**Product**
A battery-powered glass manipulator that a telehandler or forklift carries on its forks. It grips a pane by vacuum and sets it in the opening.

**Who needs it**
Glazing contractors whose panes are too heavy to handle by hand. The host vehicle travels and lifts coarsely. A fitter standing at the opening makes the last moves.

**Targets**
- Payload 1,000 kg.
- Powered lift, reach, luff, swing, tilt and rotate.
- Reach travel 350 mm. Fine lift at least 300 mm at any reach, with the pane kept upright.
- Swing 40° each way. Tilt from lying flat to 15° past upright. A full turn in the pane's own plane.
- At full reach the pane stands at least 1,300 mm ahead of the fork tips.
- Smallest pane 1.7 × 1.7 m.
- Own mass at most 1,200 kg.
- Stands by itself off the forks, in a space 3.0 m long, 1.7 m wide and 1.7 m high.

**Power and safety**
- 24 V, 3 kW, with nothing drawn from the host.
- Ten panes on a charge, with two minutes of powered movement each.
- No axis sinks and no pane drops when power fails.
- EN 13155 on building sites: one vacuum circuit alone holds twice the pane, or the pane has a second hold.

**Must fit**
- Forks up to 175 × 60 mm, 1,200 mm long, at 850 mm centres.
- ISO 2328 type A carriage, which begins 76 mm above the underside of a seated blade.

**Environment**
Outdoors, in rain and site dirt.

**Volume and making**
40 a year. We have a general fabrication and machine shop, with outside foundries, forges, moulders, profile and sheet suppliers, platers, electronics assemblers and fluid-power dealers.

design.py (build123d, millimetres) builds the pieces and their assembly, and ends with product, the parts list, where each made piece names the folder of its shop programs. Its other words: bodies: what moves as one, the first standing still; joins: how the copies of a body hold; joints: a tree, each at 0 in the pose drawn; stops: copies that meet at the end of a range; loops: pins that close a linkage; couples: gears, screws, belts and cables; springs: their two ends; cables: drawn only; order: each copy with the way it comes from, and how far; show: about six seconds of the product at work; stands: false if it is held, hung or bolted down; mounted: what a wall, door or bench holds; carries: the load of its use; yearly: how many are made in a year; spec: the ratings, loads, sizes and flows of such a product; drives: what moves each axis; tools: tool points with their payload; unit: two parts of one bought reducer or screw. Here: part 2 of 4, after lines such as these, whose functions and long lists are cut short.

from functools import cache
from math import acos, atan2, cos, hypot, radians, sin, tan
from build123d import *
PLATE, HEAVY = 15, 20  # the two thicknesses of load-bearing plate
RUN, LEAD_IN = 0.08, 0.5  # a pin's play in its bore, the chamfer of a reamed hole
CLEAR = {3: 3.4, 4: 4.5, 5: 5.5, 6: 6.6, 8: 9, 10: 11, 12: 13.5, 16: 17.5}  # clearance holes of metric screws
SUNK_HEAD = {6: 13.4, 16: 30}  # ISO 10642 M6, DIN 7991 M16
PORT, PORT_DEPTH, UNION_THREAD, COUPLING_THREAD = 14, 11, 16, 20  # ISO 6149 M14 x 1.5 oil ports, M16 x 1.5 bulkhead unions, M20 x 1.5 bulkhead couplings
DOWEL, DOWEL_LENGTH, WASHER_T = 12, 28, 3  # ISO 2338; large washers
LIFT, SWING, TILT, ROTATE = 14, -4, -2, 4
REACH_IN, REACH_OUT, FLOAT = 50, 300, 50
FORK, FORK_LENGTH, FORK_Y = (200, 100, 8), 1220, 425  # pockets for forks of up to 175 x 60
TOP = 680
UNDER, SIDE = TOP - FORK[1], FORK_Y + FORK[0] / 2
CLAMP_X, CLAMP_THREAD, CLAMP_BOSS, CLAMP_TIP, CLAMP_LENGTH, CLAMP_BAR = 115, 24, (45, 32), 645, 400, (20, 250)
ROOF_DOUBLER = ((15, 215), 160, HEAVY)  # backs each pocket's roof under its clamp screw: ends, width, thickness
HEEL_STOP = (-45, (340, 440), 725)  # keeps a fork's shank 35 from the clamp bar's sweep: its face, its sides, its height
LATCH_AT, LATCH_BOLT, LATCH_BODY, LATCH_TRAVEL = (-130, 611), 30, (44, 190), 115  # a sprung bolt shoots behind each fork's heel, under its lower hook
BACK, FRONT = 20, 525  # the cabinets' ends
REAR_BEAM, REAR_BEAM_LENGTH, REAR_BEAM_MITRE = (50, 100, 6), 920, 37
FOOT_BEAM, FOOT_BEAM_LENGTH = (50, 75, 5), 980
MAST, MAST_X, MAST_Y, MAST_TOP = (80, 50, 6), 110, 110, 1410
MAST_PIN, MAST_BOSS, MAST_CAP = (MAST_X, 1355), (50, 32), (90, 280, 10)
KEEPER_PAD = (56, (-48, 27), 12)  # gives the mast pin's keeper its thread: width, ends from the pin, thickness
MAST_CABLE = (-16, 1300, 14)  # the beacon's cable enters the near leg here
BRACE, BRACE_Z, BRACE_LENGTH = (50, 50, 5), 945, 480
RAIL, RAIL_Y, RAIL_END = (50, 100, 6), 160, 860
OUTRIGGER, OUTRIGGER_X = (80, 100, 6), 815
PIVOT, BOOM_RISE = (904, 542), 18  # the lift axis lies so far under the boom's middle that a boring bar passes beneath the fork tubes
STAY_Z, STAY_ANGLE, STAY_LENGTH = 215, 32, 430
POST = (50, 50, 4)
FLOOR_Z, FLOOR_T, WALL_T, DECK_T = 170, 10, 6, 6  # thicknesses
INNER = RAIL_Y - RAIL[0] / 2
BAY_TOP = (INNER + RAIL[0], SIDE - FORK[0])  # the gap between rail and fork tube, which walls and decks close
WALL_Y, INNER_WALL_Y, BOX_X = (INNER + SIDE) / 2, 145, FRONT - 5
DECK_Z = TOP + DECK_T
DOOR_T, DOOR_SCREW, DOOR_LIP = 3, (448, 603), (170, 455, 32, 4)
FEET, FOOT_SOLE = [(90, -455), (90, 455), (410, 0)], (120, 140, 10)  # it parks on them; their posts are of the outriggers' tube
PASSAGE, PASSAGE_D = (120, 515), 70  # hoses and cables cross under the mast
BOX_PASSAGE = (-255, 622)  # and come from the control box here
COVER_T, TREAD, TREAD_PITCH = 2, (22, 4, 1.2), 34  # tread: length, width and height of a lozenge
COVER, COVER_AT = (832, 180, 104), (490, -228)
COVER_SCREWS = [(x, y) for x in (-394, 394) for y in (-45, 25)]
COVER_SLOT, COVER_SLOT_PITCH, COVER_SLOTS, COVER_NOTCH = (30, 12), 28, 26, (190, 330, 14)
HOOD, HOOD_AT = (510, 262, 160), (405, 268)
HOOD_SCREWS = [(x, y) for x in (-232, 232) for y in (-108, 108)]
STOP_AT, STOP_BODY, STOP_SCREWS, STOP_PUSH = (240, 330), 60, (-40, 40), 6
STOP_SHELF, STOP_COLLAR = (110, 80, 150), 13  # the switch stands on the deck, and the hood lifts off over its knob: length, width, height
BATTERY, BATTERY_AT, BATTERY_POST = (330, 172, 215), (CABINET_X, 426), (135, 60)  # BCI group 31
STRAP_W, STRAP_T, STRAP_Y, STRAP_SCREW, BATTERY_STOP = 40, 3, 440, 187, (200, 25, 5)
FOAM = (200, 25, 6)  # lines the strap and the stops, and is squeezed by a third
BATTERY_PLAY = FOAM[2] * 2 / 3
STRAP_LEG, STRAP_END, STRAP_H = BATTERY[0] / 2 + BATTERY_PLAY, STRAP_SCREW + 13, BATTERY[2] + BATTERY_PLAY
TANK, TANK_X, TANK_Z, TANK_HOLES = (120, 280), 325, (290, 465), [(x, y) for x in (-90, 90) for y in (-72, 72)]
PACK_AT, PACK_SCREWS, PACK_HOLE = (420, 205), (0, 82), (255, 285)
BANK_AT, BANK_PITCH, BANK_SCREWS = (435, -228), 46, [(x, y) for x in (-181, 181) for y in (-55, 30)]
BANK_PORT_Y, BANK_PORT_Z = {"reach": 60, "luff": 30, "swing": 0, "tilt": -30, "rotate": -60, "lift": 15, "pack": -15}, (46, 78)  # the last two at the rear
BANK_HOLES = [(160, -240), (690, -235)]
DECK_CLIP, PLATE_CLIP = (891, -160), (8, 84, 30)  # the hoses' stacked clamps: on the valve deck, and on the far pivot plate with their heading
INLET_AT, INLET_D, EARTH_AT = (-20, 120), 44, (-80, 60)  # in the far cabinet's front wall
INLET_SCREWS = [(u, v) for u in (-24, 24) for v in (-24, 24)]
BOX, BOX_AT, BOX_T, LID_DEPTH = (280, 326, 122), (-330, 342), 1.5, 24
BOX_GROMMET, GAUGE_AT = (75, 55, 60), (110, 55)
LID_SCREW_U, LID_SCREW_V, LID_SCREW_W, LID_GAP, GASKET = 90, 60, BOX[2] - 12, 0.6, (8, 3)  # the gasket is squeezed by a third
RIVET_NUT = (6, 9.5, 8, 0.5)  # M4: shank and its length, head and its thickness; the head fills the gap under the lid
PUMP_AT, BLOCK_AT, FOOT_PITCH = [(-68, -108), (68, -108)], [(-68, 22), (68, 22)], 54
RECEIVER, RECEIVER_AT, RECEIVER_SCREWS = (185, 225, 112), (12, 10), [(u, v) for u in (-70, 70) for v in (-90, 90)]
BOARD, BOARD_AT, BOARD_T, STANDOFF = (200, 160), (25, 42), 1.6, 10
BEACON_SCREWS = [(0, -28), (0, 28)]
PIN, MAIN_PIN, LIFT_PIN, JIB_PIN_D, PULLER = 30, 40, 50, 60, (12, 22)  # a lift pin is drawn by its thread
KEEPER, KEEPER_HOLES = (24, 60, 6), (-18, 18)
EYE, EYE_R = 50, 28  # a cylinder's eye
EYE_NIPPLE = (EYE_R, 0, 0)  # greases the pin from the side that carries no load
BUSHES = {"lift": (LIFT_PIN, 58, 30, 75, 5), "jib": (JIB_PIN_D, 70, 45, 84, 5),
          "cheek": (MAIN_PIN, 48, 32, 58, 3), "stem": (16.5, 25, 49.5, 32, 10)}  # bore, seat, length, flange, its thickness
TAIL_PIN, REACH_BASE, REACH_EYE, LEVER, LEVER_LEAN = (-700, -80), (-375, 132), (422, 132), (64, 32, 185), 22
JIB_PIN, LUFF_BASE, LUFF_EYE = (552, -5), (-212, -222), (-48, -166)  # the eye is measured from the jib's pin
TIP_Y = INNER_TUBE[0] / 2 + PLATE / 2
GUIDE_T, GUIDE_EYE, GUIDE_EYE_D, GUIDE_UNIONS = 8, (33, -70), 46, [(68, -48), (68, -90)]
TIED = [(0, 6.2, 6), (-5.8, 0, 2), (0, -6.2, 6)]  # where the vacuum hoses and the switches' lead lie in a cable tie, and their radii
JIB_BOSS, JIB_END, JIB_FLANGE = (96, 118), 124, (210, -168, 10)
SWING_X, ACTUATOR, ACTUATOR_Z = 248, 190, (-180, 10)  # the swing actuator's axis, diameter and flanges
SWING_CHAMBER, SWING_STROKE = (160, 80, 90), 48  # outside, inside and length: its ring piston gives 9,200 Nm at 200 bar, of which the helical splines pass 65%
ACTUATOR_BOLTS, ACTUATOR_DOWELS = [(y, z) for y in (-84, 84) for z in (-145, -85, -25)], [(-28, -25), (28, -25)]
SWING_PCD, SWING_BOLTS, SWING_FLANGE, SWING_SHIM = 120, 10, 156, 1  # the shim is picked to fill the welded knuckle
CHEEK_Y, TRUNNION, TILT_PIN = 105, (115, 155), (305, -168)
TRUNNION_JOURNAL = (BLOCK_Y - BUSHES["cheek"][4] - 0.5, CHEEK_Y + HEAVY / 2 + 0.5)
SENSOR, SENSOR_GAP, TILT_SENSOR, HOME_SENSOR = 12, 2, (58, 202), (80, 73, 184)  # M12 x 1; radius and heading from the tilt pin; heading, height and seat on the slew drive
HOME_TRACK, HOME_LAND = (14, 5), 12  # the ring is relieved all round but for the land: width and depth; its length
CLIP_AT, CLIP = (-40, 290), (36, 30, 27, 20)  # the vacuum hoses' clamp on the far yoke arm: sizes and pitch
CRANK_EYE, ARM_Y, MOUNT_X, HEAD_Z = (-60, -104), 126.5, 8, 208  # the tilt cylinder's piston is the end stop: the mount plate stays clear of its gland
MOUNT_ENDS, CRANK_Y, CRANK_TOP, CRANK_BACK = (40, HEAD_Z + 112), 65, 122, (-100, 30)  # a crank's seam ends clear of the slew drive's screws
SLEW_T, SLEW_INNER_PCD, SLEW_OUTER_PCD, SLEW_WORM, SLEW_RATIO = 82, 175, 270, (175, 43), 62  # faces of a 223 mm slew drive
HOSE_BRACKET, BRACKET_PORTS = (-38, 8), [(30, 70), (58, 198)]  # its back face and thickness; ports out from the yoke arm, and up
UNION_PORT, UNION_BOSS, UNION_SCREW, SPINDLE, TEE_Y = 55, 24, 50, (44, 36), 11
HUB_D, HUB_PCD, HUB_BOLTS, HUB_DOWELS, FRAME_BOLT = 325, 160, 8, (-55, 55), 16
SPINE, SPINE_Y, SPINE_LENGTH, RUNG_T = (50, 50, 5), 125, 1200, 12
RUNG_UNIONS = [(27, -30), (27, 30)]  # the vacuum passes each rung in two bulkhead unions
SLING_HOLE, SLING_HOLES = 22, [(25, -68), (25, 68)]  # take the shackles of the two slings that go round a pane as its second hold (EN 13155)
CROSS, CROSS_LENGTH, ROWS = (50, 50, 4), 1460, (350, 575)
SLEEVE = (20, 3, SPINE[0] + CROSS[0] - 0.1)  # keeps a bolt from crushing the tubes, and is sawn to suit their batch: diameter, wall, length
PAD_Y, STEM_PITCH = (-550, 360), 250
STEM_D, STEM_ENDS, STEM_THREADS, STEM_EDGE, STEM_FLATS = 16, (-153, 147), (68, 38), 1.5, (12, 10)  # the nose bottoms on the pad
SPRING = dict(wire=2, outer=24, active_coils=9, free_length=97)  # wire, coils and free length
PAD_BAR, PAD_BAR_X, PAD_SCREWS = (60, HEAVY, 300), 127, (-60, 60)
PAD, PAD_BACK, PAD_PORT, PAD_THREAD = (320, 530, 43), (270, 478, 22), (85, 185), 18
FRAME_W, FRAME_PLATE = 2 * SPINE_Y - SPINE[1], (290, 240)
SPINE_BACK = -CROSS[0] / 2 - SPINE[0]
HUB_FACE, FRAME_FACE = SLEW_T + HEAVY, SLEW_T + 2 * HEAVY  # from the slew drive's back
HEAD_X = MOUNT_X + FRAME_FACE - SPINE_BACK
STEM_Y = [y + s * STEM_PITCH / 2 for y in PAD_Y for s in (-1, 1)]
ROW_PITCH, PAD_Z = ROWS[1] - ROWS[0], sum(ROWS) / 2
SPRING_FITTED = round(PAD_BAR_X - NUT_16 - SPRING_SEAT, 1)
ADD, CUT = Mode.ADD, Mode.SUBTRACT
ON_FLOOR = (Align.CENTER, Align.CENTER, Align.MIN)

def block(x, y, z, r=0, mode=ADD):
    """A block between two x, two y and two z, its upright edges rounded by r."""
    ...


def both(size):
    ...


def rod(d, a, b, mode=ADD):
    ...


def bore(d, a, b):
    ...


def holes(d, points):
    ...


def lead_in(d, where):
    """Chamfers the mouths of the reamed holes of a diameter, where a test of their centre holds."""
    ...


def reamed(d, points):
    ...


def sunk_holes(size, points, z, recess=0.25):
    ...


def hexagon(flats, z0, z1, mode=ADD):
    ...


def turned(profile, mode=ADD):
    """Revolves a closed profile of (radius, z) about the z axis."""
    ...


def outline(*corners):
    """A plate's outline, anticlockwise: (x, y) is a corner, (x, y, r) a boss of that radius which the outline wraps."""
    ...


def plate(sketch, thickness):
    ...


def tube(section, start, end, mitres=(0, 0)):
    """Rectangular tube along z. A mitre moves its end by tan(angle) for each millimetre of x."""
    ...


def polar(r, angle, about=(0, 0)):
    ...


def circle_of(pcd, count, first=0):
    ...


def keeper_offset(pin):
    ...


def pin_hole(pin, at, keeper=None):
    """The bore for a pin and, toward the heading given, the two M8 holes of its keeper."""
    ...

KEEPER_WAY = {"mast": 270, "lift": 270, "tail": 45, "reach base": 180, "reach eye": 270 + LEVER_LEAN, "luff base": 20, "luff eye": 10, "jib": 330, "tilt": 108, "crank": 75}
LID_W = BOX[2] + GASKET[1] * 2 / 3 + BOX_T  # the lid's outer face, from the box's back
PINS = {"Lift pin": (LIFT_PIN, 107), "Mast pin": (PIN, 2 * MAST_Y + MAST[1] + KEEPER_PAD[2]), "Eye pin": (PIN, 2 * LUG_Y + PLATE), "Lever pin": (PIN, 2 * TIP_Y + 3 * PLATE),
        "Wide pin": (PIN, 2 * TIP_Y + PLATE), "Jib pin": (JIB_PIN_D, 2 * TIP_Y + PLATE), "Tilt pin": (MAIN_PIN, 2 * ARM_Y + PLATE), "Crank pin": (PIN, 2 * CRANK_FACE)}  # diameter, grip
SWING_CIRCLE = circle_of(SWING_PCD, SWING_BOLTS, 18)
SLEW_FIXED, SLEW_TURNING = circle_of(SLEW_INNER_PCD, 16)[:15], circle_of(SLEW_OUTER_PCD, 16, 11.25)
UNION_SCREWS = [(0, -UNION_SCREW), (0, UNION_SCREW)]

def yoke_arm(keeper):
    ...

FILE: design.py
@cache
def make_far_yoke_arm():
    return yoke_arm(KEEPER_WAY["tilt"])


@cache
def make_hose_bracket():
    low, high = BRACKET_PORTS
    with BuildPart() as p:
        extrude(outline((0, low[1] - 22), (*low, 22), (*high, 22), (0, high[1] + 22)), HOSE_BRACKET[1])
        holes(COUPLING_THREAD + 0.5, BRACKET_PORTS)
    return p.part


@cache
def make_tilt_crank():
    """The mount plate stands on its ledge; the seam is full-penetration and goes all round."""
    back, ledge = MOUNT_X - HEAVY, MOUNT_ENDS[0]
    with BuildPart() as p:
        plate(outline((*CRANK_EYE, 34), (0, 0, 35), (back + 12, ledge), (back, ledge), (back, CRANK_TOP), (back - 25, CRANK_TOP), CRANK_BACK), HEAVY)
        pin_hole(MAIN_PIN, (0, 0))
        pin_hole(PIN, CRANK_EYE, KEEPER_WAY["crank"])
    return p.part


# ---------------------------------------------------------------- Pad frame
HUB_SCREWS, HUB_PINS = circle_of(HUB_PCD, HUB_BOLTS, 22.5), [(x, 0) for x in HUB_DOWELS]


@cache
def make_hub_disc():
    with BuildPart() as p:
        Cylinder(HUB_D / 2, HEAVY, align=ON_FLOOR)
        sunk_holes(16, SLEW_TURNING, HEAVY)
        holes(FRAME_BOLT, HUB_SCREWS)
        reamed(DOWEL, HUB_PINS)
        holes(SPINDLE[0] + 2, [(0, 0)])
    return p.part


@cache
def make_frame_plate():
    with BuildPart() as p:
        block(*map(both, FRAME_PLATE), (0, HEAVY), 10)
        holes(CLEAR[FRAME_BOLT], HUB_SCREWS)
        reamed(DOWEL, HUB_PINS)
        with BuildSketch() as drive:  # its flats turn the union's spindle
            Circle(SPINDLE[0] / 2 + 0.6)
            Rectangle(SPINDLE[0] + 2, SPINDLE[1] + 1.2, mode=Mode.INTERSECT)
        extrude(drive.sketch, HEAVY, mode=CUT)
    return p.part


@cache
def make_rung():
    with BuildPart() as p:
        block((0, SPINE[0] - 4), both(FRAME_W), both(RUNG_T))
        holes(12.5, RUNG_UNIONS)
        holes(SLING_HOLE, SLING_HOLES)
    return p.part


@cache
def make_spine():
    with BuildPart() as p:
        tube(SPINE, *both(SPINE_LENGTH))
        for z in (s * row for row in ROWS for s in (-1, 1)):
            bore(SLEEVE[0] + 0.5, (-SPINE[0], 0, z), (SPINE[0], 0, z))
    return p.part


@cache
def make_cross_tube():
    with BuildPart() as p:
        tube(CROSS, *both(CROSS_LENGTH))
        for d, places in ((SLEEVE[0] + 0.5, (-SPINE_Y, SPINE_Y)), (BUSHES["stem"][1], STEM_Y)):
            for z in places:
                bore(d, (-CROSS[0], 0, z), (CROSS[0], 0, z))
        lead_in(BUSHES["stem"][1], lambda centre: centre.X > CROSS[0] / 2 - 1)
    return p.part


@cache
def make_crush_sleeve():
    d, wall, length = SLEEVE
    with BuildPart() as p:
        Cylinder(d / 2, length, align=ON_FLOOR)
        Hole(d / 2 - wall)
    return p.part


@cache
def make_stem():
    """M16 at both ends; the shank between them slides in the guide, with play for the pitch errors of a pad's four stems."""
    (tail, nose), r, edge = STEM_ENDS, STEM_D / 2, STEM_EDGE
    with BuildPart() as p:
        turned([(0, tail), (r - edge, tail), (r, tail + edge), (r, nose - edge), (r - edge, nose), (0, nose)])
        for s in (-1, 1):
            block((s * STEM_FLATS[0] / 2, s * STEM_D), both(STEM_D), (tail, tail + STEM_FLATS[1]), mode=CUT)
    return p.part


@cache
def make_stem_spring():
    with BuildPart() as p:
        Cylinder(SPRING["outer"] / 2, SPRING_FITTED, align=ON_FLOOR)
        Hole(SPRING["outer"] / 2 - SPRING["wire"])
    return p.part


@cache
def make_pad_bar():
    width, t, length = PAD_BAR
    with BuildPart() as p:
        block(both(length), both(width), (0, t))
        holes(STEM_D, [(x, 0) for x in both(STEM_PITCH)])
        holes(CLEAR[10], [(x, 0) for x in PAD_SCREWS])
    return p.part


# ---------------------------------------------------------------- Bought: hydraulic actuators
class Ram:
    """A double-acting cylinder along z from its base pin, which lies along y; its counterbalance valve sits in a block on +x, or in its cap."""

    def __init__(self, bore_d, outside, rod_d, stroke, closed, gland, base_eye, rod_eye, valve_z):
        self.bore, self.r, self.rod, self.stroke, self.closed, self.gland = bore_d, outside / 2, rod_d, stroke, closed, gland
        self.base_eye, self.rod_eye, self.valve_z = base_eye, rod_eye, valve_z
        self.piston, self.head = 28, 32
        self.floor = gland - self.head - stroke - self.piston
        self.ports = [(self.r + 38, y, valve_z) for y in (-17, 17)] if base_eye else [(x, -self.r - 5, valve_z) for x in (-16, 16)]
        self.port_way = Vector(1, 0, 0) if base_eye else Vector(0, -1, 0)


RAMS = {"lift": Ram(90, 102, 50, 485, 638, 592, 104, EYE, 400), "reach": Ram(63, 73, 36, REACH_IN + REACH_OUT, REACH_EYE[0] - REACH_BASE[0] - REACH_IN, 460, EYE, 158, 150),
        "luff": Ram(90, 102, 50, 115, 665, 535, 128, EYE, 160), "tilt": Ram(90, 100, 45, 209, 262, 215, 0, 2 * CRANK_Y - HEAVY - 2, -66)}


LOAD_PORT = (RAMS["lift"].r + 20, 0, RAMS["lift"].valve_z + 28)  # in the valve block, on the side that holds the load
REACH_SOCKET = (0, RAMS["reach"].r + 14, 54)  # of the position sensor that lies in the cylinder


def barrel(name):
    c = RAMS[name]
    cap = 34 if c.base_eye else c.floor - 30
    with BuildPart() as p:
        turned([(0, cap), (c.r - 6, cap), (c.r, cap + 6), (c.r, c.gland - 16), (c.r + 1.5, c.gland - 16), (c.r + 1.5, c.gland - 3), (c.r - 2, c.gland), (0, c.gland)])
        if c.base_eye:
            rod(2 * EYE_R, (0, -c.base_eye / 2, 0), (0, c.base_eye / 2, 0))
            block(both(34), both(EYE - 2), (10, cap + 1))
            bore(PIN, (0, -100, 0), (0, 100, 0))
            bore(6, (0, 0, 0), EYE_NIPPLE)
            block((c.r - 12, c.r + 38), both(64), (c.valve_z - 28, c.valve_z + 28), 4)
            far_end = cap + 25 if c.valve_z > c.gland / 2 else c.gland - 45
            rod(10, (c.r + 12, 0, c.valve_z), (c.r + 12, 0, far_end))
            rod(18, (c.r - 3, 0, far_end), (c.r + 19, 0, far_end))
        else:
            block(both(2 * c.r + 1), (-c.r - 5, c.r + 0.5), (cap, cap + 44), 14)
            shoulder, tip = TRUNNION_JOURNAL
            rod(54, (0, -shoulder, 0), (0, shoulder, 0))
            rod(MAIN_PIN - RUN, (0, -tip, 0), (0, tip, 0))
            for s in (-1, 1):
                bore(16, (0, s * tip, 0), (0, s * (tip - 26), 0))
        for port in c.ports:
            bore(PORT, port, Vector(port) - c.port_way * (PORT_DEPTH + 2))
        if name == "lift":
            bore(PORT, LOAD_PORT, Vector(LOAD_PORT) - Vector(0, 0, PORT_DEPTH + 2))
        if name == "reach":
            rod(14, (0, 0, REACH_SOCKET[2]), REACH_SOCKET)
        if c.floor > cap + 40:
            bore(c.bore - 6, (0, 0, cap + 16), (0, 0, c.floor))  # stop tube
        bore(c.bore, (0, 0, c.floor), (0, 0, c.gland - c.head))
        bore(c.rod + 0.1, (0, 0, c.floor), (0, 0, c.gland))
    return p.part


def piston_rod(name):
    """z = 0 is the pin in the rod's eye."""
    c = RAMS[name]
    piston = c.floor - c.closed
    with BuildPart() as p:
        rod(c.rod, (0, 0, piston), (0, 0, -12))
        rod(c.bore - 0.1, (0, 0, piston), (0, 0, piston + c.piston))
        rod(2 * EYE_R, (0, -c.rod_eye / 2, 0), (0, c.rod_eye / 2, 0))
        bore(PIN, (0, -100, 0), (0, 100, 0))
        bore(6, (0, 0, 0), EYE_NIPPLE)
    return p.part


ACTUATOR_FOOT = JIB_END + HEAVY - SWING_X
ACTUATOR_PORTS = [(-42, -126, z) for z in (-72, -112)]
CHAMBER_Z = [sum(ACTUATOR_Z) / 2 + z for z in both(SWING_CHAMBER[2])]


@cache
def make_swing_housing():
    d, (low, high), (outside, inside, _) = ACTUATOR, ACTUATOR_Z, SWING_CHAMBER
    with BuildPart() as p:
        rod(d, (0, 0, low + 10), (0, 0, high - 10))
        chamfer(p.edges().filter_by(GeomType.CIRCLE), 6)
        block((ACTUATOR_FOOT, ACTUATOR_FOOT + 30), both(JIB_FLANGE[0]), (low + 16, high - 16), 3)
        block((ACTUATOR_FOOT, -40), both(100), (low + 16, high - 16))
        block((-64, -22), (-126, -50), (-130, -54), 3)
        bore(outside, (0, 0, CHAMBER_Z[0]), (0, 0, CHAMBER_Z[1]))
        bore(inside, (0, 0, low), (0, 0, high))
        bore(148, (0, 0, low), (0, 0, CHAMBER_Z[0] - 10))
        bore(148, (0, 0, high), (0, 0, CHAMBER_Z[1] + 10))
        for d, depth, points in ((16, 30, ACTUATOR_BOLTS), (12, 14, ACTUATOR_DOWELS)):
            for y, z in points:
                bore(d, (ACTUATOR_FOOT, y, z), (ACTUATOR_FOOT + depth, y, z))
        for x, y, z in ACTUATOR_PORTS:
            bore(PORT, (x, y, z), (x, y + PORT_DEPTH + 2, z))
    return p.part


@cache
def make_swing_shaft():
    """The piston has round seals like a cylinder's, so no oil passes it."""
    (low, high), r, (outside, inside, _) = ACTUATOR_Z, SWING_FLANGE / 2, SWING_CHAMBER
    half = [(0, low), (r, low), (r, low + 9.8), (73.95, low + 9.8), (73.95, CHAMBER_Z[0] - 10.2), (inside / 2 - 0.05, CHAMBER_Z[0] - 10.2)]
    with BuildPart() as p:
        turned(half + [(x, low + high - z) for x, z in reversed(half)])
        rod(outside - 0.1, (0, 0, CHAMBER_Z[0] + SWING_STROKE / 2), (0, 0, CHAMBER_Z[1] - SWING_STROKE / 2))
        for x, y in SWING_CIRCLE:
            bore(16, (x, y, low), (x, y, low + 26))
            bore(16, (x, y, high), (x, y, high - 26))
    return p.part


MOTOR_PORTS = [(SLEW_WORM[0] - 52, 195, SLEW_WORM[1] + z) for z in (-16, 16)]
RING_R = 162.5


def home_line(r):
    """A point on the home switch's axis."""
    return (*polar(r, HOME_SENSOR[0]), HOME_SENSOR[1])


@cache
def make_slew_housing():
    """z = 0 is its mounting face; the worm lies on +x, the orbital motor toward +y."""
    x, z = SLEW_WORM
    with BuildPart() as p:
        extrude(outline((0, 0, 175.5), (200, -65), (200, 135)), 76)
        rod(74, (x, -127, z), (x, 150, z))
        rod(55, (x, -157, z), (x, -127, z))
        block((x - 52, x + 64), (150, 166), (z - 38, z + 38), 4)
        rod(84, (x, 166, z), (x, 285, z))
        rod(70, (x, 285, z), (x, 295, z))
        block((x - 52, x), (172, 218), (z - 30, z + 30), 3)
        rod(22, home_line(RING_R), home_line(HOME_SENSOR[2]))
        bore(SENSOR, home_line(RING_R - 2), home_line(HOME_SENSOR[2]))
        turned([(110, 10), (163, 10), (163, 90), (0, 90), (0, 57), (110, 57)], CUT)
        with Locations((0, 0, 37)):
            Torus(111.5, 10)  # the row of balls
        bore(145, (0, 0, 0), (0, 0, SLEW_T))
        bore(51, (x, -70, z), (x, 70, z))
        bore(35.1, (x, -150, z), (x, 270, z))
        for u, v in SLEW_FIXED:
            bore(16, (u, v, 0), (u, v, 40))
        for u, v, w in MOTOR_PORTS:
            bore(PORT, (u, v, w), (u + PORT_DEPTH + 2, v, w))
    return p.part


@cache
def make_slew_ring():
    with BuildPart() as p:
        turned([(111, 19), (RING_R, 19), (RING_R, SLEW_T), (111, SLEW_T)])
        with BuildSketch(Plane.XY.offset(HOME_SENSOR[1])) as track:
            Circle(RING_R + 1)
            Circle(RING_R - HOME_TRACK[1], mode=CUT)
            with Locations(home_line(RING_R)[:2]):
                Rectangle(4 * HOME_TRACK[1], HOME_LAND, rotation=HOME_SENSOR[0], mode=CUT)
        extrude(track.sketch, HOME_TRACK[0] / 2, both=True, mode=CUT)
        with Locations((0, 0, 37)):
            Torus(111.5, 10.1, mode=CUT)
        with Locations((0, 0, SLEW_WORM[1])):
            Torus(SLEW_WORM[0], 25.5, mode=CUT)  # the throat of the worm wheel
        for u, v in SLEW_TURNING:
            bore(16, (u, v, SLEW_T), (u, v, SLEW_T - 30))
    return p.part


@cache
def make_slew_worm():
    with BuildPart() as p:
        turned([(0, -149.8), (17.5, -149.8), (17.5, -69.5), (25, -69.5), (25, 69.5), (17.5, 69.5), (17.5, 269.8), (0, 269.8)])
    return p.part


HOSE_END = 43


@cache
def make_hose_end():
    with BuildPart() as p:
        turned([(0, -PORT_DEPTH), (PORT / 2, -PORT_DEPTH), (PORT / 2, 8), (6, 8), (6, 12), (8.5, 12), (8.5, HOSE_END - 3), (7, HOSE_END), (0, HOSE_END)])
        hexagon(19, 0, 8)
    return p.part


ELBOW = (52, 0, 26)  # where the hose leaves an elbow, along its x


@cache
def make_hose_elbow():
    x, _, z = ELBOW
    with BuildPart() as p:
        rod(PORT, (0, 0, -PORT_DEPTH), (0, 0, 0))
        hexagon(19, 0, 10)
        with BuildSketch(Plane.XY.offset(10)) as pipe:
            Circle(5)
        revolve(pipe.sketch, Axis((z - 10, 0, 10), (0, 1, 0)), 90)
        rod(10, (z - 10, 0, z), (22, 0, z))
        rod(17, (22, 0, z), (x, 0, z))
    return p.part


UNION_ENDS, UNION_STUD = (-42, 105), GUIDE_T + 11


@cache
def make_bulkhead_union():
    back, front = UNION_ENDS
    with BuildPart() as p:
        turned([(0, back), (7, back), (7, -UNION_STUD), (8, -UNION_STUD), (8, 44), (5.5, 44), (5.5, 62), (9, 62), (9, front - 3), (7, front), (0, front)])
        hexagon(22, 0, 9)
        hexagon(20, 26, 44)
    return p.part


COUPLING_ENDS = (-10, 26)


@cache
def make_bulkhead_coupling():
    head, tip = COUPLING_ENDS
    with BuildPart() as p:
        hexagon(27, head, 0)
        rod(COUPLING_THREAD, (0, 0, 0), (0, 0, tip))
        Hole(3)
        bore(PORT, (0, 0, head), (0, 0, head + PORT_DEPTH + 2))
        bore(PORT, (0, 0, tip), (0, 0, tip - PORT_DEPTH - 2))
    return p.part


SENSOR_BODY, SENSOR_END = 50, 65


@cache
def make_proximity_switch():
    """z = 0 is its sensing face."""
    with BuildPart() as p:
        turned([(0, 0), (SENSOR / 2, 0), (SENSOR / 2, SENSOR_BODY), (5.5, SENSOR_BODY), (5.5, SENSOR_END), (0, SENSOR_END)])
    return p.part


LOAD_SENSOR_END = 58


@cache
def make_load_sensor():
    with BuildPart() as p:
        turned([(0, -PORT_DEPTH), (PORT / 2, -PORT_DEPTH), (PORT / 2, 0), (9.5, 0), (9.5, 38), (7, 40), (7, LOAD_SENSOR_END), (0, LOAD_SENSOR_END)])
        hexagon(22, 0, 10)
    return p.part


# ---------------------------------------------------------------- Bought: vacuum
SPINDLE_END = FRAME_FACE + 8


@cache
def make_union_housing():
    with BuildPart() as p:
        turned([(0, 0), (72.3, 0), (72.3, 16), (36, 16), (36, 76), (15.05, 76), (15.05, 20), (0, 20)])
        for x in (-UNION_PORT, UNION_PORT):
            rod(UNION_BOSS, (x, 0, 0), (x, 0, -HEAVY))
            bore(PORT, (x, 0, -HEAVY), (x, 0, PORT_DEPTH + 2 - HEAVY))
        for x, y in UNION_SCREWS:
            bore(6, (x, y, 0), (x, y, 14))
    return p.part


@cache
def make_union_spindle():
    d, flats = SPINDLE
    with BuildPart() as p:
        turned([(0, 20.2), (15, 20.2), (15, 76.2), (d / 2, 76.2), (d / 2, SPINDLE_END), (0, SPINDLE_END)])
        for s in (-1, 1):
            block(both(d), (s * flats / 2, s * d), (HUB_FACE - 0.1, SPINDLE_END), mode=CUT)
            bore(10, (s * TEE_Y, 0, SPINDLE_END), (s * TEE_Y, 0, SPINDLE_END - 10))
    return p.part


TEE_OUT = (0, 30, 19)


@cache
def make_vacuum_tee():
    _, y, z = TEE_OUT
    with BuildPart() as p:
        rod(10, (0, 0, -8), (0, 0, z))
        hexagon(14, 0, 7)
        rod(15, (0, -y, z), (0, y, z))
    return p.part


RUNG_UNION_ENDS = (-RUNG_T - 16, 22)


@cache
def make_rung_union():
    back, front = RUNG_UNION_ENDS
    with BuildPart() as p:
        turned([(0, back), (5, back), (5, back + 8), (6, back + 8), (6, 6), (6.5, 6), (6.5, front), (0, front)])
        hexagon(17, 0, 6)
    return p.part


BARB, PAD_VALVE = 24, 28


@cache
def make_pad_valve():
    with BuildPart() as p:
        rod(10, (0, 0, -8), (0, 0, 0))
        hexagon(22, 0, PAD_VALVE)
        bore(10, (0, 0, PAD_VALVE), (0, 0, PAD_VALVE - 10))
    return p.part


@cache
def make_pad_barb():
    with BuildPart() as p:
        turned([(0, -8), (5, -8), (5, 6), (6.5, 6), (6.5, BARB), (0, BARB)])
        hexagon(15, 0, 6)
    return p.part


@cache
def make_vacuum_pad():
    """z = 0 is its back; a flared lip round a gridded face."""
    (width, length, height), (back_w, back_l, back_t), face = PAD, PAD_BACK, 28
    with BuildPart() as p:
        block(both(back_w), both(back_l), (0, back_t), 50)
        fillet(p.edges().group_by(Axis.Z)[0], 6)
        for sections, mode in (([(back_w - 8, back_l - 8, 46, back_t), (width, length, 58, height - 3), (width, length, 58, height)], ADD),
                               ([(back_w - 26, back_l - 26, 36, face), (back_w - 18, back_l - 18, 40, face + 6), (width - 6, length - 6, 55, height)], CUT)):
            for w, l, r, z in sections:
                with BuildSketch(Plane.XY.offset(z)):
                    RectangleRounded(w, l, r)
            loft(ruled=True, mode=mode)
        with BuildSketch(Plane.XY.offset(face)):
            RectangleRounded(back_w - 44, back_l - 44, 26)
            with GridLocations(54, 42.6, 4, 10):
                Rectangle(50, 38.6, mode=CUT)
        extrude(amount=-2.5, mode=CUT)
        x, y = PAD_PORT
        bore(10, (-x, y, 0), (-x, y, height))
        bore(10, (x, -y, 16), (x, -y, height))
        for u in PAD_SCREWS:
            for v in both(ROW_PITCH):
                bore(10, (u, v, 0), (u, v, PAD_THREAD))
    return p.part


TANK_BARB = (100, 0, TANK[0] + 26)


@cache
def make_vacuum_tank():
    d, length = TANK
    with BuildPart() as p:
        rod(d, (-length / 2, 0, d / 2 + 6), (length / 2, 0, d / 2 + 6))
        fillet(p.edges().filter_by(GeomType.CIRCLE), 25)
        for x in (-90, 90):
            block((x - 12, x + 12), both(168), (0, 4))
            block((x - 12, x + 12), both(50), (4, 14))
        bore(d - 4, (25 - length / 2, 0, d / 2 + 6), (length / 2 - 25, 0, d / 2 + 6))
        rod(12, (TANK_BARB[0], 0, d + 5), TANK_BARB)
        holes(CLEAR[6], TANK_HOLES)
    return p.part


PUMP_BARBS, PUMP_LEAD = {"pump": (-26, 50, 46), "blow": (-26, 50, 22)}, (30, 0, 62)  # suction and exhaust


def foot(width):
    block(both(2 * FOOT_PITCH + 16), both(width), (0, 4), 4)
    holes(CLEAR[6], [(-FOOT_PITCH, 0), (FOOT_PITCH, 0)])


@cache
def make_vacuum_pump():
    with BuildPart() as p:
        foot(50)
        rod(58, (-10, 0, 33), (45, 0, 33))
        block((-45, -6), (-32, 26), (4, 68), 5)
        block((-46, -4), (26, 38), (10, 64), 3)
        for x, y, z in PUMP_BARBS.values():
            rod(9, (x, 38, z), (x, y, z))
        block((20, 40), both(16), (50, PUMP_LEAD[2]))
    return p.part


BLOCK_PORTS = {"pump": (-26, -36, 30), "blow": (-26, -36, 14), "tank": (-26, 36, 16), "head": (0, 36, 16), "gauge": (26, 36, 16), "lead": (20, -36, 46)}


@cache
def make_vacuum_block():
    with BuildPart() as p:
        foot(40)
        block(both(86), both(48), (4, 38), 3)
        block((4, 38), (-36, 4), (38, 56), 3)
        rod(30, (-22, 0, 38), (-22, 0, 60))
        for x, y, z in list(BLOCK_PORTS.values())[:-1]:
            rod(9, (x, 0, z), (x, y, z))
    return p.part


GAUGE_BARBS = [(x, 0, -26) for x in (-5, 5)]


@cache
def make_gauge():
    with BuildPart() as p:
        turned([(0, -14), (11, -14), (11, 0), (33, 0), (33, 13), (30, 16), (26, 16), (26, 12), (27, 12), (27, 10), (0, 10)])
        for x, y, z in GAUGE_BARBS:
            rod(7, (x, y, -14), (x, y, z))
    return p.part


@cache
def make_gauge_dial():
    with BuildPart() as p:
        Cylinder(27, 2, align=ON_FLOOR)
        with BuildSketch(Plane.XY.offset(2)):
            with PolarLocations(21, 11, -45, 297):
                Rectangle(6, 1.2)
        extrude(amount=-0.5, mode=CUT)
        extrude(outline((0, 0, 3), (-13, 15)), 3.5)
        extrude(outline((0, 0, 2.5), (-17, 10)), 2.8)  # the second circuit's needle
    return p.part


@cache
def make_battery():
    length, width, height = BATTERY
    with BuildPart() as p:
        block(both(length - 4), both(width - 4), (0, height - 25), 6)
        block(both(length), both(width), (height - 25, height), 8)
        fillet(p.edges().group_by(Axis.Z)[-1], 3)
        for s in (-1, 1):
            rod(17, (s * BATTERY_POST[0], BATTERY_POST[1], height), (s * BATTERY_POST[0], BATTERY_POST[1], height + 18))
    return p.part


CHARGER_LEADS, CHARGER_MAINS = [(-120, y, 35) for y in (-20, 20)], (120, 0, 35)


@cache
def make_charger():
    with BuildPart() as p:
        block(both(220), both(168), (0, 4), 6)
        block(both(240), both(122), (4, 56), 6)
        for y in range(-50, 51, 20):
            block(both(220), (y - 2, y + 2), (56, 70))
        holes(CLEAR[6], TANK_HOLES)
    return p.part


INLET_BACK = -36

@cache
def make_mains_inlet():
    with BuildPart() as p:
        block(both(62), both(62), (0, 4), 6)
        turned([(0, INLET_BACK), (INLET_D / 2, INLET_BACK), (INLET_D / 2, 4), (25, 4), (25, 12), (23, 14), (0, 14)])
        holes(CLEAR[5], INLET_SCREWS)
    return p.part


@cache
def make_earth_lug():
    with BuildPart() as p:
        Cylinder(6.5, 2, align=ON_FLOOR)
        block((0, 20), both(5), (0, 2))
        block((12, 20), both(5), (2, 5))
        Hole(CLEAR[6] / 2)
    return p.part


@cache
def make_foam_strip():
    with BuildPart() as p:
        block(both(FOAM[0]), both(FOAM[1]), (0, FOAM[2]))
    return p.part


@cache
def make_lid_gasket():
    width, t = GASKET
    with BuildPart() as p:
        block(both(BOX[0]), both(BOX[1]), (0, t))
        block(both(BOX[0] - 2 * width), both(BOX[1] - 2 * width), (0, t), mode=CUT)
    return p.part


@cache
def make_edge_trim():
    """It grips the three edges of the valve cover's notch."""
    (left, right, top), wall, foot = COVER_NOTCH, -COVER[1] / 2, COVER[2]
    with BuildPart() as p:
        block((left - 6, right + 6), (wall - 1.5, wall + COVER_T + 1.5), (top - 6, foot))
        block((left - 6, right + 6), (wall, wall + COVER_T), (top - 6, foot), mode=CUT)
        block((left, right), (wall, wall + COVER_T), (top, foot))
        block((left + 2, right - 2), (wall - 2, 0), (top + 2, foot), mode=CUT)
    return p.part


@cache
def make_hose_clamp():
    width, length, height, pitch = CLIP
    with BuildPart() as p:
        block(both(width), both(length), (0, height), 3)
        for x in both(pitch):
            bore(12.4, (x, -length, height / 2), (x, length, height / 2))
        Hole(CLEAR[6] / 2)
    return p.part


@cache
def make_cable_tie():
    with BuildPart() as p:
        plate(outline(*[(x, y, r + 1.3) for x, y, r in TIED]), 4.8)
        block((-3, 3), (12, 18), both(7))
        block((-0.6, 0.6), (18, 26), both(4.8))
        extrude(outline(*[(x, y, r + 0.1) for x, y, r in TIED]), 5, dir=(0, 0, 1), both=True, mode=CUT)
    return p.part


LATCH_HANDLE = (12, 22 - LATCH_BODY[1], 70)  # diameter, place when drawn back, reach


@cache
def make_latch_body():
    """z = 0 is the face that is welded on; the spring and the handle's catch are not drawn"""
    (d, length), (handle, z, _) = LATCH_BODY, LATCH_HANDLE
    with BuildPart() as p:
        rod(d, (0, 0, -length), (0, 0, 0))
        Hole(LATCH_BOLT / 2 + 0.1)
        block((0, d), both(handle + 0.4), (z - handle / 2, z + LATCH_TRAVEL + handle / 2), mode=CUT)
    return p.part


@cache
def make_latch_bolt():
    r, (handle, z, reach) = LATCH_BOLT / 2, LATCH_HANDLE
    with BuildPart() as p:
        turned([(0, z - handle), (r, z - handle), (r, HEAVY - 3), (r - 3, HEAVY), (0, HEAVY)])
        rod(handle, (0, 0, z), (reach, 0, z))
    return p.part


FUSE_STUDS = {"in": (50, 0, 44), "out": (-50, 0, 44), "control": (-16, 0, 38), "charger": (16, 0, 38)}  # where the cables leave its lid


@cache
def make_fuse_block():
    with BuildPart() as p:
        block(both(204), both(40), (0, 4), 5)
        block(both(150), both(40), (4, 38), 4)
        for x, y, z in list(FUSE_STUDS.values())[:2]:
            rod(16, (x, y, 30), (x, y, z))
        holes(CLEAR[6], [(-90, 0), (90, 0)])
    return p.part


PACK_ENDS = {"P": (-65, 72, 62), "T": (-65, 96, 62), "plus": (-85, 128, 80), "minus": (-185, 66, 62), "coil": (-115, 100, 118)}


@cache
def make_power_pack():
    """Motor with its contactor toward -x, pump manifold in the middle, tank toward +x."""
    with BuildPart() as p:
        block(both(60), (-60, 112), (0, 132), 4)
        rod(114, (-215, 0, 68), (-30, 0, 68))
        rod(100, (-228, 0, 68), (-215, 0, 68))
        block((30, 198), (-52, 160), (6, 134), 16)
        block((34, 194), (-48, 156), (10, 130), 13, CUT)
        rod(40, (130, 90, 134), (130, 90, 150))
        block((-115, -55), (30, 146), (92, 140), 5)
        block((-197, -173), (30, 76), (76, 96))
        for name, (x, y, z) in PACK_ENDS.items():
            if name in "PT":
                rod(17, (-30, y, z), (x, y, z))
            elif name != "coil":
                rod(16, (x, y, z), (x, y, z + 16))
        for y in PACK_SCREWS:
            bore(10, (0, y, 0), (0, y, 18))
    return p.part


BANK_END = BANK_PITCH * 3 + 30
BANK_PORTS = {name: [(BANK_END * (-1 if name in ("lift", "pack") else 1), y, z) for z in BANK_PORT_Z] for name, y in BANK_PORT_Y.items()}
BANK_LEAD = (BANK_END, -60, 20)


@cache
def make_valve_bank():
    """Six sections between two port plates."""
    with BuildPart() as p:
        for s in (-1, 1):
            block((s * (BANK_END - 30), s * BANK_END), both(156), (0, BANK_PORT_Z[1] + 15), 3)
            block((s * (BANK_END - 20), s * (BANK_END + 24)), (-66, 41), (0, 6), 4)
        block(both(2 * BANK_END - 20), both(60), (4, 80))
        for k in range(6):
            x = (k - 2.5) * BANK_PITCH
            block((x - 22, x + 22), both(70), (0, 86), 2)
            rod(38, (x, -80, 28), (x, 80, 28))
        for x, y, z in sum(BANK_PORTS.values(), []):
            bore(PORT, (x, y, z), (x * (1 - (PORT_DEPTH + 2) / BANK_END), y, z))
        holes(CLEAR[6], BANK_SCREWS)
    return p.part


STOP_ENDS = {"in": (-16, 0, -70), "out": (16, 0, -70), "signal": (0, 20, -55)}


@cache
def make_stop_body():
    with BuildPart() as p:
        block(both(96), both(70), (0, 3), 8)
        rod(STOP_BODY, (0, 0, -55), (0, 0, 0))
        rod(STOP_BODY + 3, (0, 0, 3), (0, 0, STOP_COLLAR))
        for x, y, z in list(STOP_ENDS.values())[:2]:
            rod(16, (x, y, z), (x, y, -55))
        holes(CLEAR[4], [(x, 0) for x in STOP_SCREWS])
        bore(12.2, (0, 0, -30), (0, 0, STOP_COLLAR))
    return p.part


@cache
def make_stop_knob():
    with BuildPart() as p:
        turned([(0, -20), (6, -20), (6, STOP_COLLAR + STOP_PUSH), (30, STOP_COLLAR + STOP_PUSH), (30, 26), (24, 31), (0, 33)])
    return p.part


BEACON_BASE, BEACON_GLAND = 36, (-32, 0, -14)


@cache
def make_beacon_base():
    with BuildPart() as p:
        turned([(0, 0), (59, 0), (57, 22), (53, 24), (53, BEACON_BASE), (0, BEACON_BASE)])
        rod(11.5, (*BEACON_GLAND[:2], 0), BEACON_GLAND)  # leads its cable through the mast cap
        for x, y in BEACON_SCREWS:
            bore(6, (x, y, 0), (x, y, 14))  # brass inserts
    return p.part


@cache
def make_beacon_lens():
    ribs = [point for z in (10, 24, 38, 52) for point in ((51 - z / 20, z), (52.5 - z / 20, z + 3), (51 - z / 20, z + 6))]
    with BuildPart() as p:
        turned([(48, 0), (51.5, 0), *ribs, (47, 68), (42, 73), (0, 75), (0, 72), (44, 66)])
    return p.part


WINDOW = (128, 140, 25)  # width, height, and its middle above the receiver's


@cache
def make_receiver():
    width, height, depth = RECEIVER
    with BuildPart() as p:
        block(both(width - 6), both(height - 6), (0, depth - 24), 12)
        block(both(width), both(height), (depth - 24, depth), 14)
        chamfer(p.edges().group_by(Axis.Z)[-1], 3)
        block(both(WINDOW[0]), (WINDOW[2] - WINDOW[1] / 2, WINDOW[2] + WINDOW[1] / 2), (depth - 3, depth), 8, CUT)
        rod(12, (-70, -height / 2 - 16, depth - 14), (-70, -height / 2 + 6, depth - 14))  # aerial
        for u, v in RECEIVER_SCREWS:
            bore(5, (u, v, 0), (u, v, 12))
    return p.part


@cache
def make_receiver_window():
    with BuildPart() as p:
        block(both(WINDOW[0]), both(WINDOW[1]), (0, 2.5), 8)
    return p.part


PANEL_BODY = 32


@cache
def make_key_switch():
    with BuildPart() as p:
        turned([(0, -PANEL_BODY), (10, -PANEL_BODY), (10, -14), (11, -14), (11, 0), (15, 0), (15, 6), (12, 10), (0, 10)])
        block(both(2.5), both(10), (6, 10), mode=CUT)
    return p.part


@cache
def make_battery_gauge():
    with BuildPart() as p:
        turned([(0, -PANEL_BODY), (10, -PANEL_BODY), (10, -14), (11, -14), (11, 0), (17, 0), (17, 14), (12, 21), (0, 23)])
    return p.part


@cache
def make_sounder():
    with BuildPart() as p:
        turned([(0, -PANEL_BODY), (10, -PANEL_BODY), (10, -14), (11, -14), (11, 0), (15, 0), (15, 10), (13, 12), (3, 12), (3, 6), (0, 6)])
    return p.part


PLUG_H, SUPPLY_PLUG_H = 18, 28


@cache
def plug(ways):
    """A latched Micro-Fit plug in its upright header; an odd number of ways lies in one row."""
    rows = 2 - ways % 2
    half = 1.5 * rows + 0.7
    with BuildPart() as p:
        block(both(3 * ways / rows + 3.6), both(2 * half), (0, PLUG_H))
        block(both(3.4), (half, half + 2.3), (6, PLUG_H - 1))
    return p.part


@cache
def make_supply_plug():
    with BuildPart() as p:
        block(both(12.5), both(9), (0, SUPPLY_PLUG_H))
        block((6.25, 9.5), both(4), (8, SUPPLY_PLUG_H - 2))
    return p.part


@cache
def grommet(hole, sheet):
    r = hole / 2
    lip = r + (3 if hole > 20 else 1)
    with BuildPart() as p:
        turned([(r - 3, -2), (lip, -2), (lip, 0), (r, 0), (r, sheet), (r + 3, sheet), (r + 3, sheet + 2), (r - 3, sheet + 2)])
    return p.part


# ---------------------------------------------------------------- Bought: fasteners
FLATS = {4: 7, 5: 8, 6: 10, 8: 13, 10: 16, 12: 18, 16: 24, 20: 30, 22: 28, 24: 36}


def shank(d, length):
    turned([(0, 0), (d / 2, 0), (d / 2, 0.6 - length), (d / 2 - 0.6, -length), (0, -length)])


@cache
def hex_bolt(d, length):
    with BuildPart() as p:
        shank(d, length)
        hexagon(FLATS[d], 0, {6: 4, 8: 5.3, 10: 6.4, 12: 7.5, 16: 10}[d])
    return p.part


@cache
def cap_screw(d, length):
    with BuildPart() as p:
        shank(d, length)
        turned([(0, 0), (0.8 * d, 0), (0.8 * d, 0.9 * d), (0.7 * d, d), (0, d)])
        hexagon(0.8 * d, d / 2, d, CUT)
    return p.part


@cache
def button_screw(d, length):
    head, height = {3: (5.7, 1.65), 4: (7.6, 2.2), 5: (9.5, 2.75), 6: (10.5, 3.3), 8: (14, 4.4)}[d]
    with BuildPart() as p:
        shank(d, length)
        turned([(0, 0), (head / 2, 0), (head / 2, 0.15 * height), (0.42 * head, 0.55 * height), (0.24 * head, height), (0, height)])
        hexagon(0.6 * d, 0.4 * height, height, CUT)
    return p.part


@cache
def sunk_screw(d, length):
    head = SUNK_HEAD[d] / 2
    with BuildPart() as p:
        shank(d, length)
        turned([(0, 0), (head, 0), (d / 2, d / 2 - head), (0, d / 2 - head)])
        hexagon(0.62 * d, -0.35 * d, 0, CUT)
    return p.part


@cache
def nut(d, height, insert=0):
    with BuildPart() as p:
        hexagon(FLATS[d], 0, height)
        if insert:
            rod(0.9 * FLATS[d], (0, 0, height), (0, 0, height + insert))
        Hole(d / 2)
    return p.part


@cache
def make_rivet_nut():
    shank_d, length, head, t = RIVET_NUT
    with BuildPart() as p:
        turned([(2, -length), (shank_d / 2, -length), (shank_d / 2, 0), (head / 2, 0), (head / 2, t), (2, t)])
    return p.part


@cache
def ring(inside, outside, height):
    with BuildPart() as p:
        Cylinder(outside / 2, height, align=ON_FLOOR)
        Hole(inside / 2)
    return p.part


@cache
def make_dowel():
    with BuildPart() as p:
        Cylinder(DOWEL / 2, DOWEL_LENGTH, align=ON_FLOOR)
        chamfer(p.edges().filter_by(GeomType.CIRCLE), 1.2)
    return p.part


@cache
def make_grease_nipple():
    with BuildPart() as p:
        turned([(0, -6), (3, -6), (3, 3), (2, 5), (2, 7), (3.2, 8), (2.4, 11), (0, 11)])
        hexagon(7, 0, 3)
    return p.part


# ---------------------------------------------------------------- Links, as posed
X, Y, Z = Vector(1, 0, 0), Vector(0, 1, 0), Vector(0, 0, 1)
SIDES = (-1, 1)  # near, far


def at(origin, z, x=None):
    return Plane(origin, x_dir=x, z_dir=z).location


def side(y, x=0, z=0, turn=0):
    """For a plate drawn in side view."""
    return Pos(x, y, z) * Rot(90, 0, 0) * Rot(0, 0, turn)


def facing(x, y=0, z=0):
    """For a piece whose own z points forward, its y up."""
    return at((x, y, z), X, Y)


def point(frame, *p):
    return (frame * Pos(*p)).position


def way(frame, *d):
    return (point(frame, *d) - frame.position).normalized()


def slope(angle):
    return Vector(cos(radians(angle)), 0, sin(radians(angle)))


BASE = Location()
LIFT_AXIS = Pos(PIVOT[0], 0, PIVOT[1]) * Rot(0, -LIFT, 0)
BOOM = LIFT_AXIS * Pos(0, 0, BOOM_RISE)
JIB = BOOM * Pos(JIB_PIN[0], 0, JIB_PIN[1])
SWIVEL = JIB * Pos(SWING_X, 0, -JIB_PIN[1])
KNUCKLE = SWIVEL * Rot(0, 0, SWING)
YOKE = KNUCKLE * Pos(TILT_PIN[0], 0, TILT_PIN[1]) * Rot(0, -TILT, 0)
SLEW = YOKE * facing(MOUNT_X, 0, HEAD_Z)
HEAD = YOKE * Pos(HEAD_X, 0, HEAD_Z) * Rot(ROTATE, 0, 0)
RING = HEAD * facing(SPINE_BACK - FRAME_FACE)
CASE = facing(BOX_X, *BOX_AT)
LID = CASE * Pos(0, 0, LID_W) * Rot(0, 180, 0)
PCB = LID * Pos(-BOARD_AT[0], BOARD_AT[1], STANDOFF)
PACK, BANK = Pos(*PACK_AT, DECK_Z), Pos(*BANK_AT, DECK_Z)
STOP = Pos(*STOP_AT, DECK_Z + STOP_SHELF[2])
BEACON = Pos(MAST_X, 0, MAST_TOP + MAST_CAP[2])
BATTERIES = [Pos(BATTERY_AT[0], s * BATTERY_AT[1], FLOOR_Z) * Rot(0, 0, 90 + 90 * s) for s in SIDES]
TANKS = [side(-INNER_WALL_Y - WALL_T, TANK_X, z) for z in TANK_Z]
CHARGER, FUSE = (at((TANK_X, INNER_WALL_Y + WALL_T, z), Y, X) for z in (TANK_Z[0], TANK_Z[1] + TANK_HOLES[1][1]))
INLET = facing(BOX_X, WALL_Y + INLET_AT[0], FLOOR_Z + INLET_AT[1])
EARTH = at((BOX_X - WALL_T, WALL_Y + EARTH_AT[0], FLOOR_Z + EARTH_AT[1]), -X, Z)
PUMPS, BLOCKS = ([CASE * Pos(u, v, BOX_T) for u, v in places] for places in (PUMP_AT, BLOCK_AT))
GAUGE = CASE * at((-BOX[0] / 2, *GAUGE_AT), -X, Z)
GUIDES = [BOOM * at((432, -TIP_Y - PLATE / 2, -12), slope(180 - LIFT), -Y), BOOM * at((530, TIP_Y + PLATE / 2, 25), -X, Y)]
TIES = {"slider": SWIVEL * at((-196, 121, 100), slope(-4), Y), "jib": SWIVEL * at((-40, 124, 50), slope(-36), Y)}
PADS = {f"pad {2 * i + j + 1}": HEAD * facing(PAD_BAR_X + PAD_BAR[1], up * y, up * PAD_Z) * Rot(0, 0, 180 * (up < 0 < y))
        for i, up in enumerate((1, -1)) for j, y in enumerate(PAD_Y[::up])}


def xz(frame, p):
    return point(frame, p[0], 0, p[1])


def strut(a, b, frame, flip=1):
    """Where a cylinder's barrel and its rod lie between two pins."""
    along = (b - a).normalized()
    return [at(end, along, way(frame, 0, flip, 0).cross(along)) for end in (a, b)]


STRUTS = {"lift": strut(xz(BASE, MAST_PIN), xz(BOOM, TAIL_PIN), BASE), "reach": strut(xz(BOOM, REACH_BASE), xz(BOOM, REACH_EYE), BOOM, -1),
          "luff": strut(xz(BOOM, LUFF_BASE), xz(JIB, LUFF_EYE), BOOM), "tilt": strut(xz(KNUCKLE, TRUNNION), xz(YOKE, CRANK_EYE), KNUCKLE)}

# ---------------------------------------------------------------- Where each copy lies, and what it moves with
PLACES, BODIES = {}, {}


def fit(piece, body, frame, *places):
    """Places copies of a piece in a frame, on a body; gives their names."""
    names = []
    for place in places or [Location()]:
        PLACES.setdefault(piece, []).append(frame * place)
        names.append(f"{piece}-{len(PLACES[piece])}")
    BODIES.setdefault(body, []).extend(names)
    return names


def every(piece):
    return [f"{piece}-{k + 1}" for k in range(len(PLACES[piece]))]


def some(piece, *numbers):
    return [f"{piece}-{k}" for k in numbers]


def place_of(copy):
    piece, _, number = copy.rpartition("-")
    return PLACES[piece][int(number) - 1]


def on_face(points, z):
    return [Pos(x, y, z) for x, y in points]


def from_behind(points, z):
    return [Pos(x, y, z) * Rot(180, 0, 0) for x, y in points]


PINNED = {}


def fit_pin(key, piece, body, frame, centre, face, heading):
    """A pin with its keeper and the keeper's screws on the face at y = face."""
    seat = frame * at((centre[0], face, centre[1]), Y * (1 if face > 0 else -1), slope(heading))
    keeper = seat * Pos(keeper_offset(PINS[piece][0]), 0, 0)
    PINNED[key] = (fit(piece, body, seat), fit("Keeper", body, keeper), fit("Keeper screw", body, keeper, *on_face([(0, y) for y in KEEPER_HOLES], KEEPER[2])))


# Base
MID = (TOP + UNDER) / 2
fit("Rear beam", "base", at((BACK + REAR_BEAM[0] / 2, -REAR_BEAM_LENGTH / 2, TOP + REAR_BEAM[1] / 2), Y, Z))
fit("Foot beam", "base", at((BACK - FOOT_BEAM[0] / 2, -FOOT_BEAM_LENGTH / 2, FLOOR_Z + FOOT_BEAM[1] / 2), Y, X))
fit("Near mast leg", "base", Pos(MAST_X, -MAST_Y, UNDER))
fit("Far mast leg", "base", Pos(MAST_X, MAST_Y, UNDER))
fit("Mast cap", "base", Pos(MAST_X, 0, MAST_TOP))
for s in SIDES:
    fit("Fork tube", "base", facing(0, s * FORK_Y, MID))
    fit("Clamp boss", "base", Pos(CLAMP_X, s * FORK_Y, TOP))
    fit("Roof doubler", "base", Pos(0, s * FORK_Y, TOP - FORK[2] - ROOF_DOUBLER[2]))
    fit("Heel stop", "base", Pos(0, s * sum(HEEL_STOP[1]) / 2, HEEL_STOP[2]))
    fit("Heel lug", "base", side(s * (BAY_TOP[1] - HEAVY / 2)))
    latch = at((LATCH_AT[0], s * (BAY_TOP[1] - HEAVY), LATCH_AT[1]), Y * s, -Z)
    fit("Latch body", "base", latch)
    fit("Latch bolt", "near latch" if s < 0 else "far latch", latch)
    fit("Rail", "base", facing(BACK, s * RAIL_Y, MID))
    fit("Mast boss", "base", at((MAST_PIN[0], s * (MAST_Y - MAST[1] / 2), MAST_PIN[1]), Y * -s))
    fit("Mast brace", "base", at((MAST_X + MAST[0] / 2, s * MAST_Y, BRACE_Z), slope(-45), slope(45)))
    fit("Pivot plate", "base", BASE, *[side(s * (RAIL_Y + k * (RAIL[0] + PLATE) / 2), *PIVOT) for k in SIDES])
    fit("Outrigger", "base", at((OUTRIGGER_X, s * (INNER + RAIL[0] + PLATE), MID), Y * s, X * s))
    fit("Stay", "base", at((FRONT, s * RAIL_Y, STAY_Z), slope(STAY_ANGLE), slope(STAY_ANGLE - 90)))
    fit("Cabinet post", "base", BASE, *[Pos(x, s * y, FLOOR_Z) for y in (RAIL_Y, SIDE - POST[1] / 2) for x in (BACK + POST[0] / 2, FRONT - POST[0] / 2)])
    fit("Cabinet floor", "base", Pos(0, 0, FLOOR_Z - FLOOR_T / 2) * Rot(90 - 90 * s, 0, 0))
    fit("Door lip", "base", side(s * (SIDE + DOOR_T + 1 + DOOR_LIP[3] / 2), 0, FLOOR_Z))
    fit("Inner wall", "base", side(s * (INNER_WALL_Y + WALL_T / 2)))
    fit("End wall", "base", at((BACK + 5 + WALL_T / 2, s * WALL_Y, FLOOR_Z), X * s, Y * s))
    fit("Inlet wall" if s > 0 else "Box wall", "base", at((BOX_X - WALL_T / 2, s * WALL_Y, FLOOR_Z), X * s, Y * s))
    fit("Door", "base", side(s * (SIDE + DOOR_T / 2)))
    fit("Door screw", "base", at((DOOR_SCREW[0], s * (SIDE + DOOR_T), DOOR_SCREW[1]), Y * s))
    fit("Wall grommet", "base", at((PASSAGE[0], s * INNER_WALL_Y, PASSAGE[1]), Y * s))
    fit("Battery stop", "base", BASE, *[side(s * (BATTERY_AT[1] + k * (BATTERY[1] - 4 + BATTERY_STOP[2]) / 2 + k * BATTERY_PLAY), BATTERY_AT[0], FLOOR_Z) for k in SIDES])
    fit("Battery strap", "base", Pos(BATTERY_AT[0], s * STRAP_Y, FLOOR_Z))
    fit("Foam strip", "base", PLACES["Battery strap"][-1], at((0, 0, STRAP_H), -Z, X), *[at((k * STRAP_LEG, 0, STRAP_H / 2), X * -k, Z) for k in SIDES])
    for stop, k in zip(PLACES["Battery stop"][-2:], SIDES):
        fit("Foam strip", "base", stop * at((0, FOAM[1] / 2, s * k * BATTERY_STOP[2] / 2), Z * s * k, X))
    fit("Strap screw", "base", BASE, *[Pos(BATTERY_AT[0] + k * STRAP_SCREW, s * STRAP_Y, FLOOR_Z + STRAP_T) for k in SIDES])
    clamp = "near clamp" if s < 0 else "far clamp"
    fit("Clamp screw", clamp, Pos(CLAMP_X, s * FORK_Y, CLAMP_TIP))
    fit("Clamp bar", clamp, at((CLAMP_X, s * FORK_Y, CLAMP_TIP + CLAMP_LENGTH + CLAMP_BAR[0] / 2), (*polar(1, 25), 0), Z))
    fit_pin(f"lift {s}", "Lift pin", "base", BASE, PIVOT, s * (INNER + RAIL[0] + PLATE), KEEPER_WAY["lift"])
fit_pin("mast", "Mast pin", "base", BASE, MAST_PIN, MAST_Y + MAST[1] / 2 + KEEPER_PAD[2], KEEPER_WAY["mast"])
fit("Keeper pad", "base", side(MAST_Y + (MAST[1] + KEEPER_PAD[2]) / 2, *MAST_PIN))
fit("Wall grommet", "base", facing(BOX_X - WALL_T, *BOX_PASSAGE))
fit("Foot bridge", "base", Pos(0, 0, FLOOR_Z - FLOOR_T / 2))
fit("Valve deck", "base", Pos(0, 0, TOP))
fit("Pump deck", "base", Pos(0, 0, TOP))
fit("Deck grommet", "base", BASE, *on_face([*BANK_HOLES, PACK_HOLE], TOP))
fit("Lead grommet", "base", at((MAST_X + MAST_CABLE[0], MAST[1] / 2 - MAST[2] - MAST_Y, MAST_CABLE[1]), Y))
fit("Cover bulkhead", "base", BASE, *[facing(COVER_AT[0] + x, COVER_AT[1] + (COVER_SCREWS[0][1] + COVER_SCREWS[1][1]) / 2, DECK_Z) for x, _ in COVER_SCREWS[::2]])
fit("Hood pillar", "base", Pos(*HOOD_AT, DECK_Z), *on_face(HOOD_SCREWS, 0))
fit("Stop shelf", "base", STOP)
fit("Shelf leg", "base", STOP * facing(DECK_T / 2 - STOP_SHELF[0] / 2 + 3, 0, -STOP_SHELF[2]))
CLIPS = {}
for name, seat, count in (("Deck", at((*DECK_CLIP, DECK_Z), Z, -Y), 3), ("Plate", at((PIVOT[0] + PLATE_CLIP[0], BAY_TOP[0] + PLATE, PIVOT[1] + PLATE_CLIP[1]), Y, slope(PLATE_CLIP[2])), 2)):
    CLIPS[name] = fit("Hose clamp", "base", seat, *[Pos(0, 0, k * CLIP[2]) for k in range(count)])
    fit(f"{name} clip screw", "base", seat * Pos(0, 0, count * CLIP[2]))
for piece, size, centre, screws in (("Valve cover", COVER, COVER_AT, COVER_SCREWS), ("Pump hood", HOOD, HOOD_AT, HOOD_SCREWS)):
    fit(piece, "base", Pos(*centre, DECK_Z + size[2]) * Rot(180, 0, 0))
    fit("Cover screw", "base", Pos(*centre, DECK_Z), *on_face(screws, size[2]))
fit("Edge trim", "base", PLACES["Valve cover"][0])
fit("Foot post", "base", BASE, *on_face(FEET, FOOT_SOLE[2]))
fit("Foot sole", "base", BASE, *on_face(FEET, 0))

# Power, vacuum and control
fit("Battery", "base", BASE, *BATTERIES)
fit("Vacuum tank", "base", BASE, *TANKS)
fit("Charger", "base", CHARGER)
fit("Fuse block", "base", FUSE)
fit("Mains inlet", "base", INLET)
fit("Inlet screw", "base", INLET, *on_face(INLET_SCREWS, 4))
fit("Earth lug", "base", EARTH)
fit("Earth screw", "base", EARTH * Pos(0, 0, 2))
for unit in (*TANKS, CHARGER):
    fit("Wall screw", "base", unit, *on_face(TANK_HOLES, 4))
fit("Wall screw", "base", FUSE, *on_face([(-90, 0), (90, 0)], 4))
fit("Power pack", "base", PACK)
fit("Pack screw", "base", PACK, *from_behind([(0, y) for y in PACK_SCREWS], -DECK_T))
fit("Valve bank", "base", BANK)
fit("Bank screw", "base", BANK, *on_face(BANK_SCREWS, 6))
BANK_ENDS = {name: fit("Hose end", "base", BANK, *[at(port, X * port[0]) for port in ports]) for name, ports in BANK_PORTS.items()}
fit("Stop switch", "base", STOP)
fit("Stop knob", "stop knob", STOP)
fit("Stop screw", "base", STOP, *on_face([(x, 0) for x in STOP_SCREWS], 3))
fit("Beacon base", "base", BEACON)
fit("Beacon lens", "base", BEACON * Pos(0, 0, BEACON_BASE))
fit("Beacon screw", "base", BEACON, *from_behind(BEACON_SCREWS, -MAST_CAP[2]))
fit("Control box", "base", CASE)
fit("Box grommet", "base", CASE * at((BOX_GROMMET[0], BOX[1] / 2 - BOX_T, BOX_GROMMET[1]), Y))
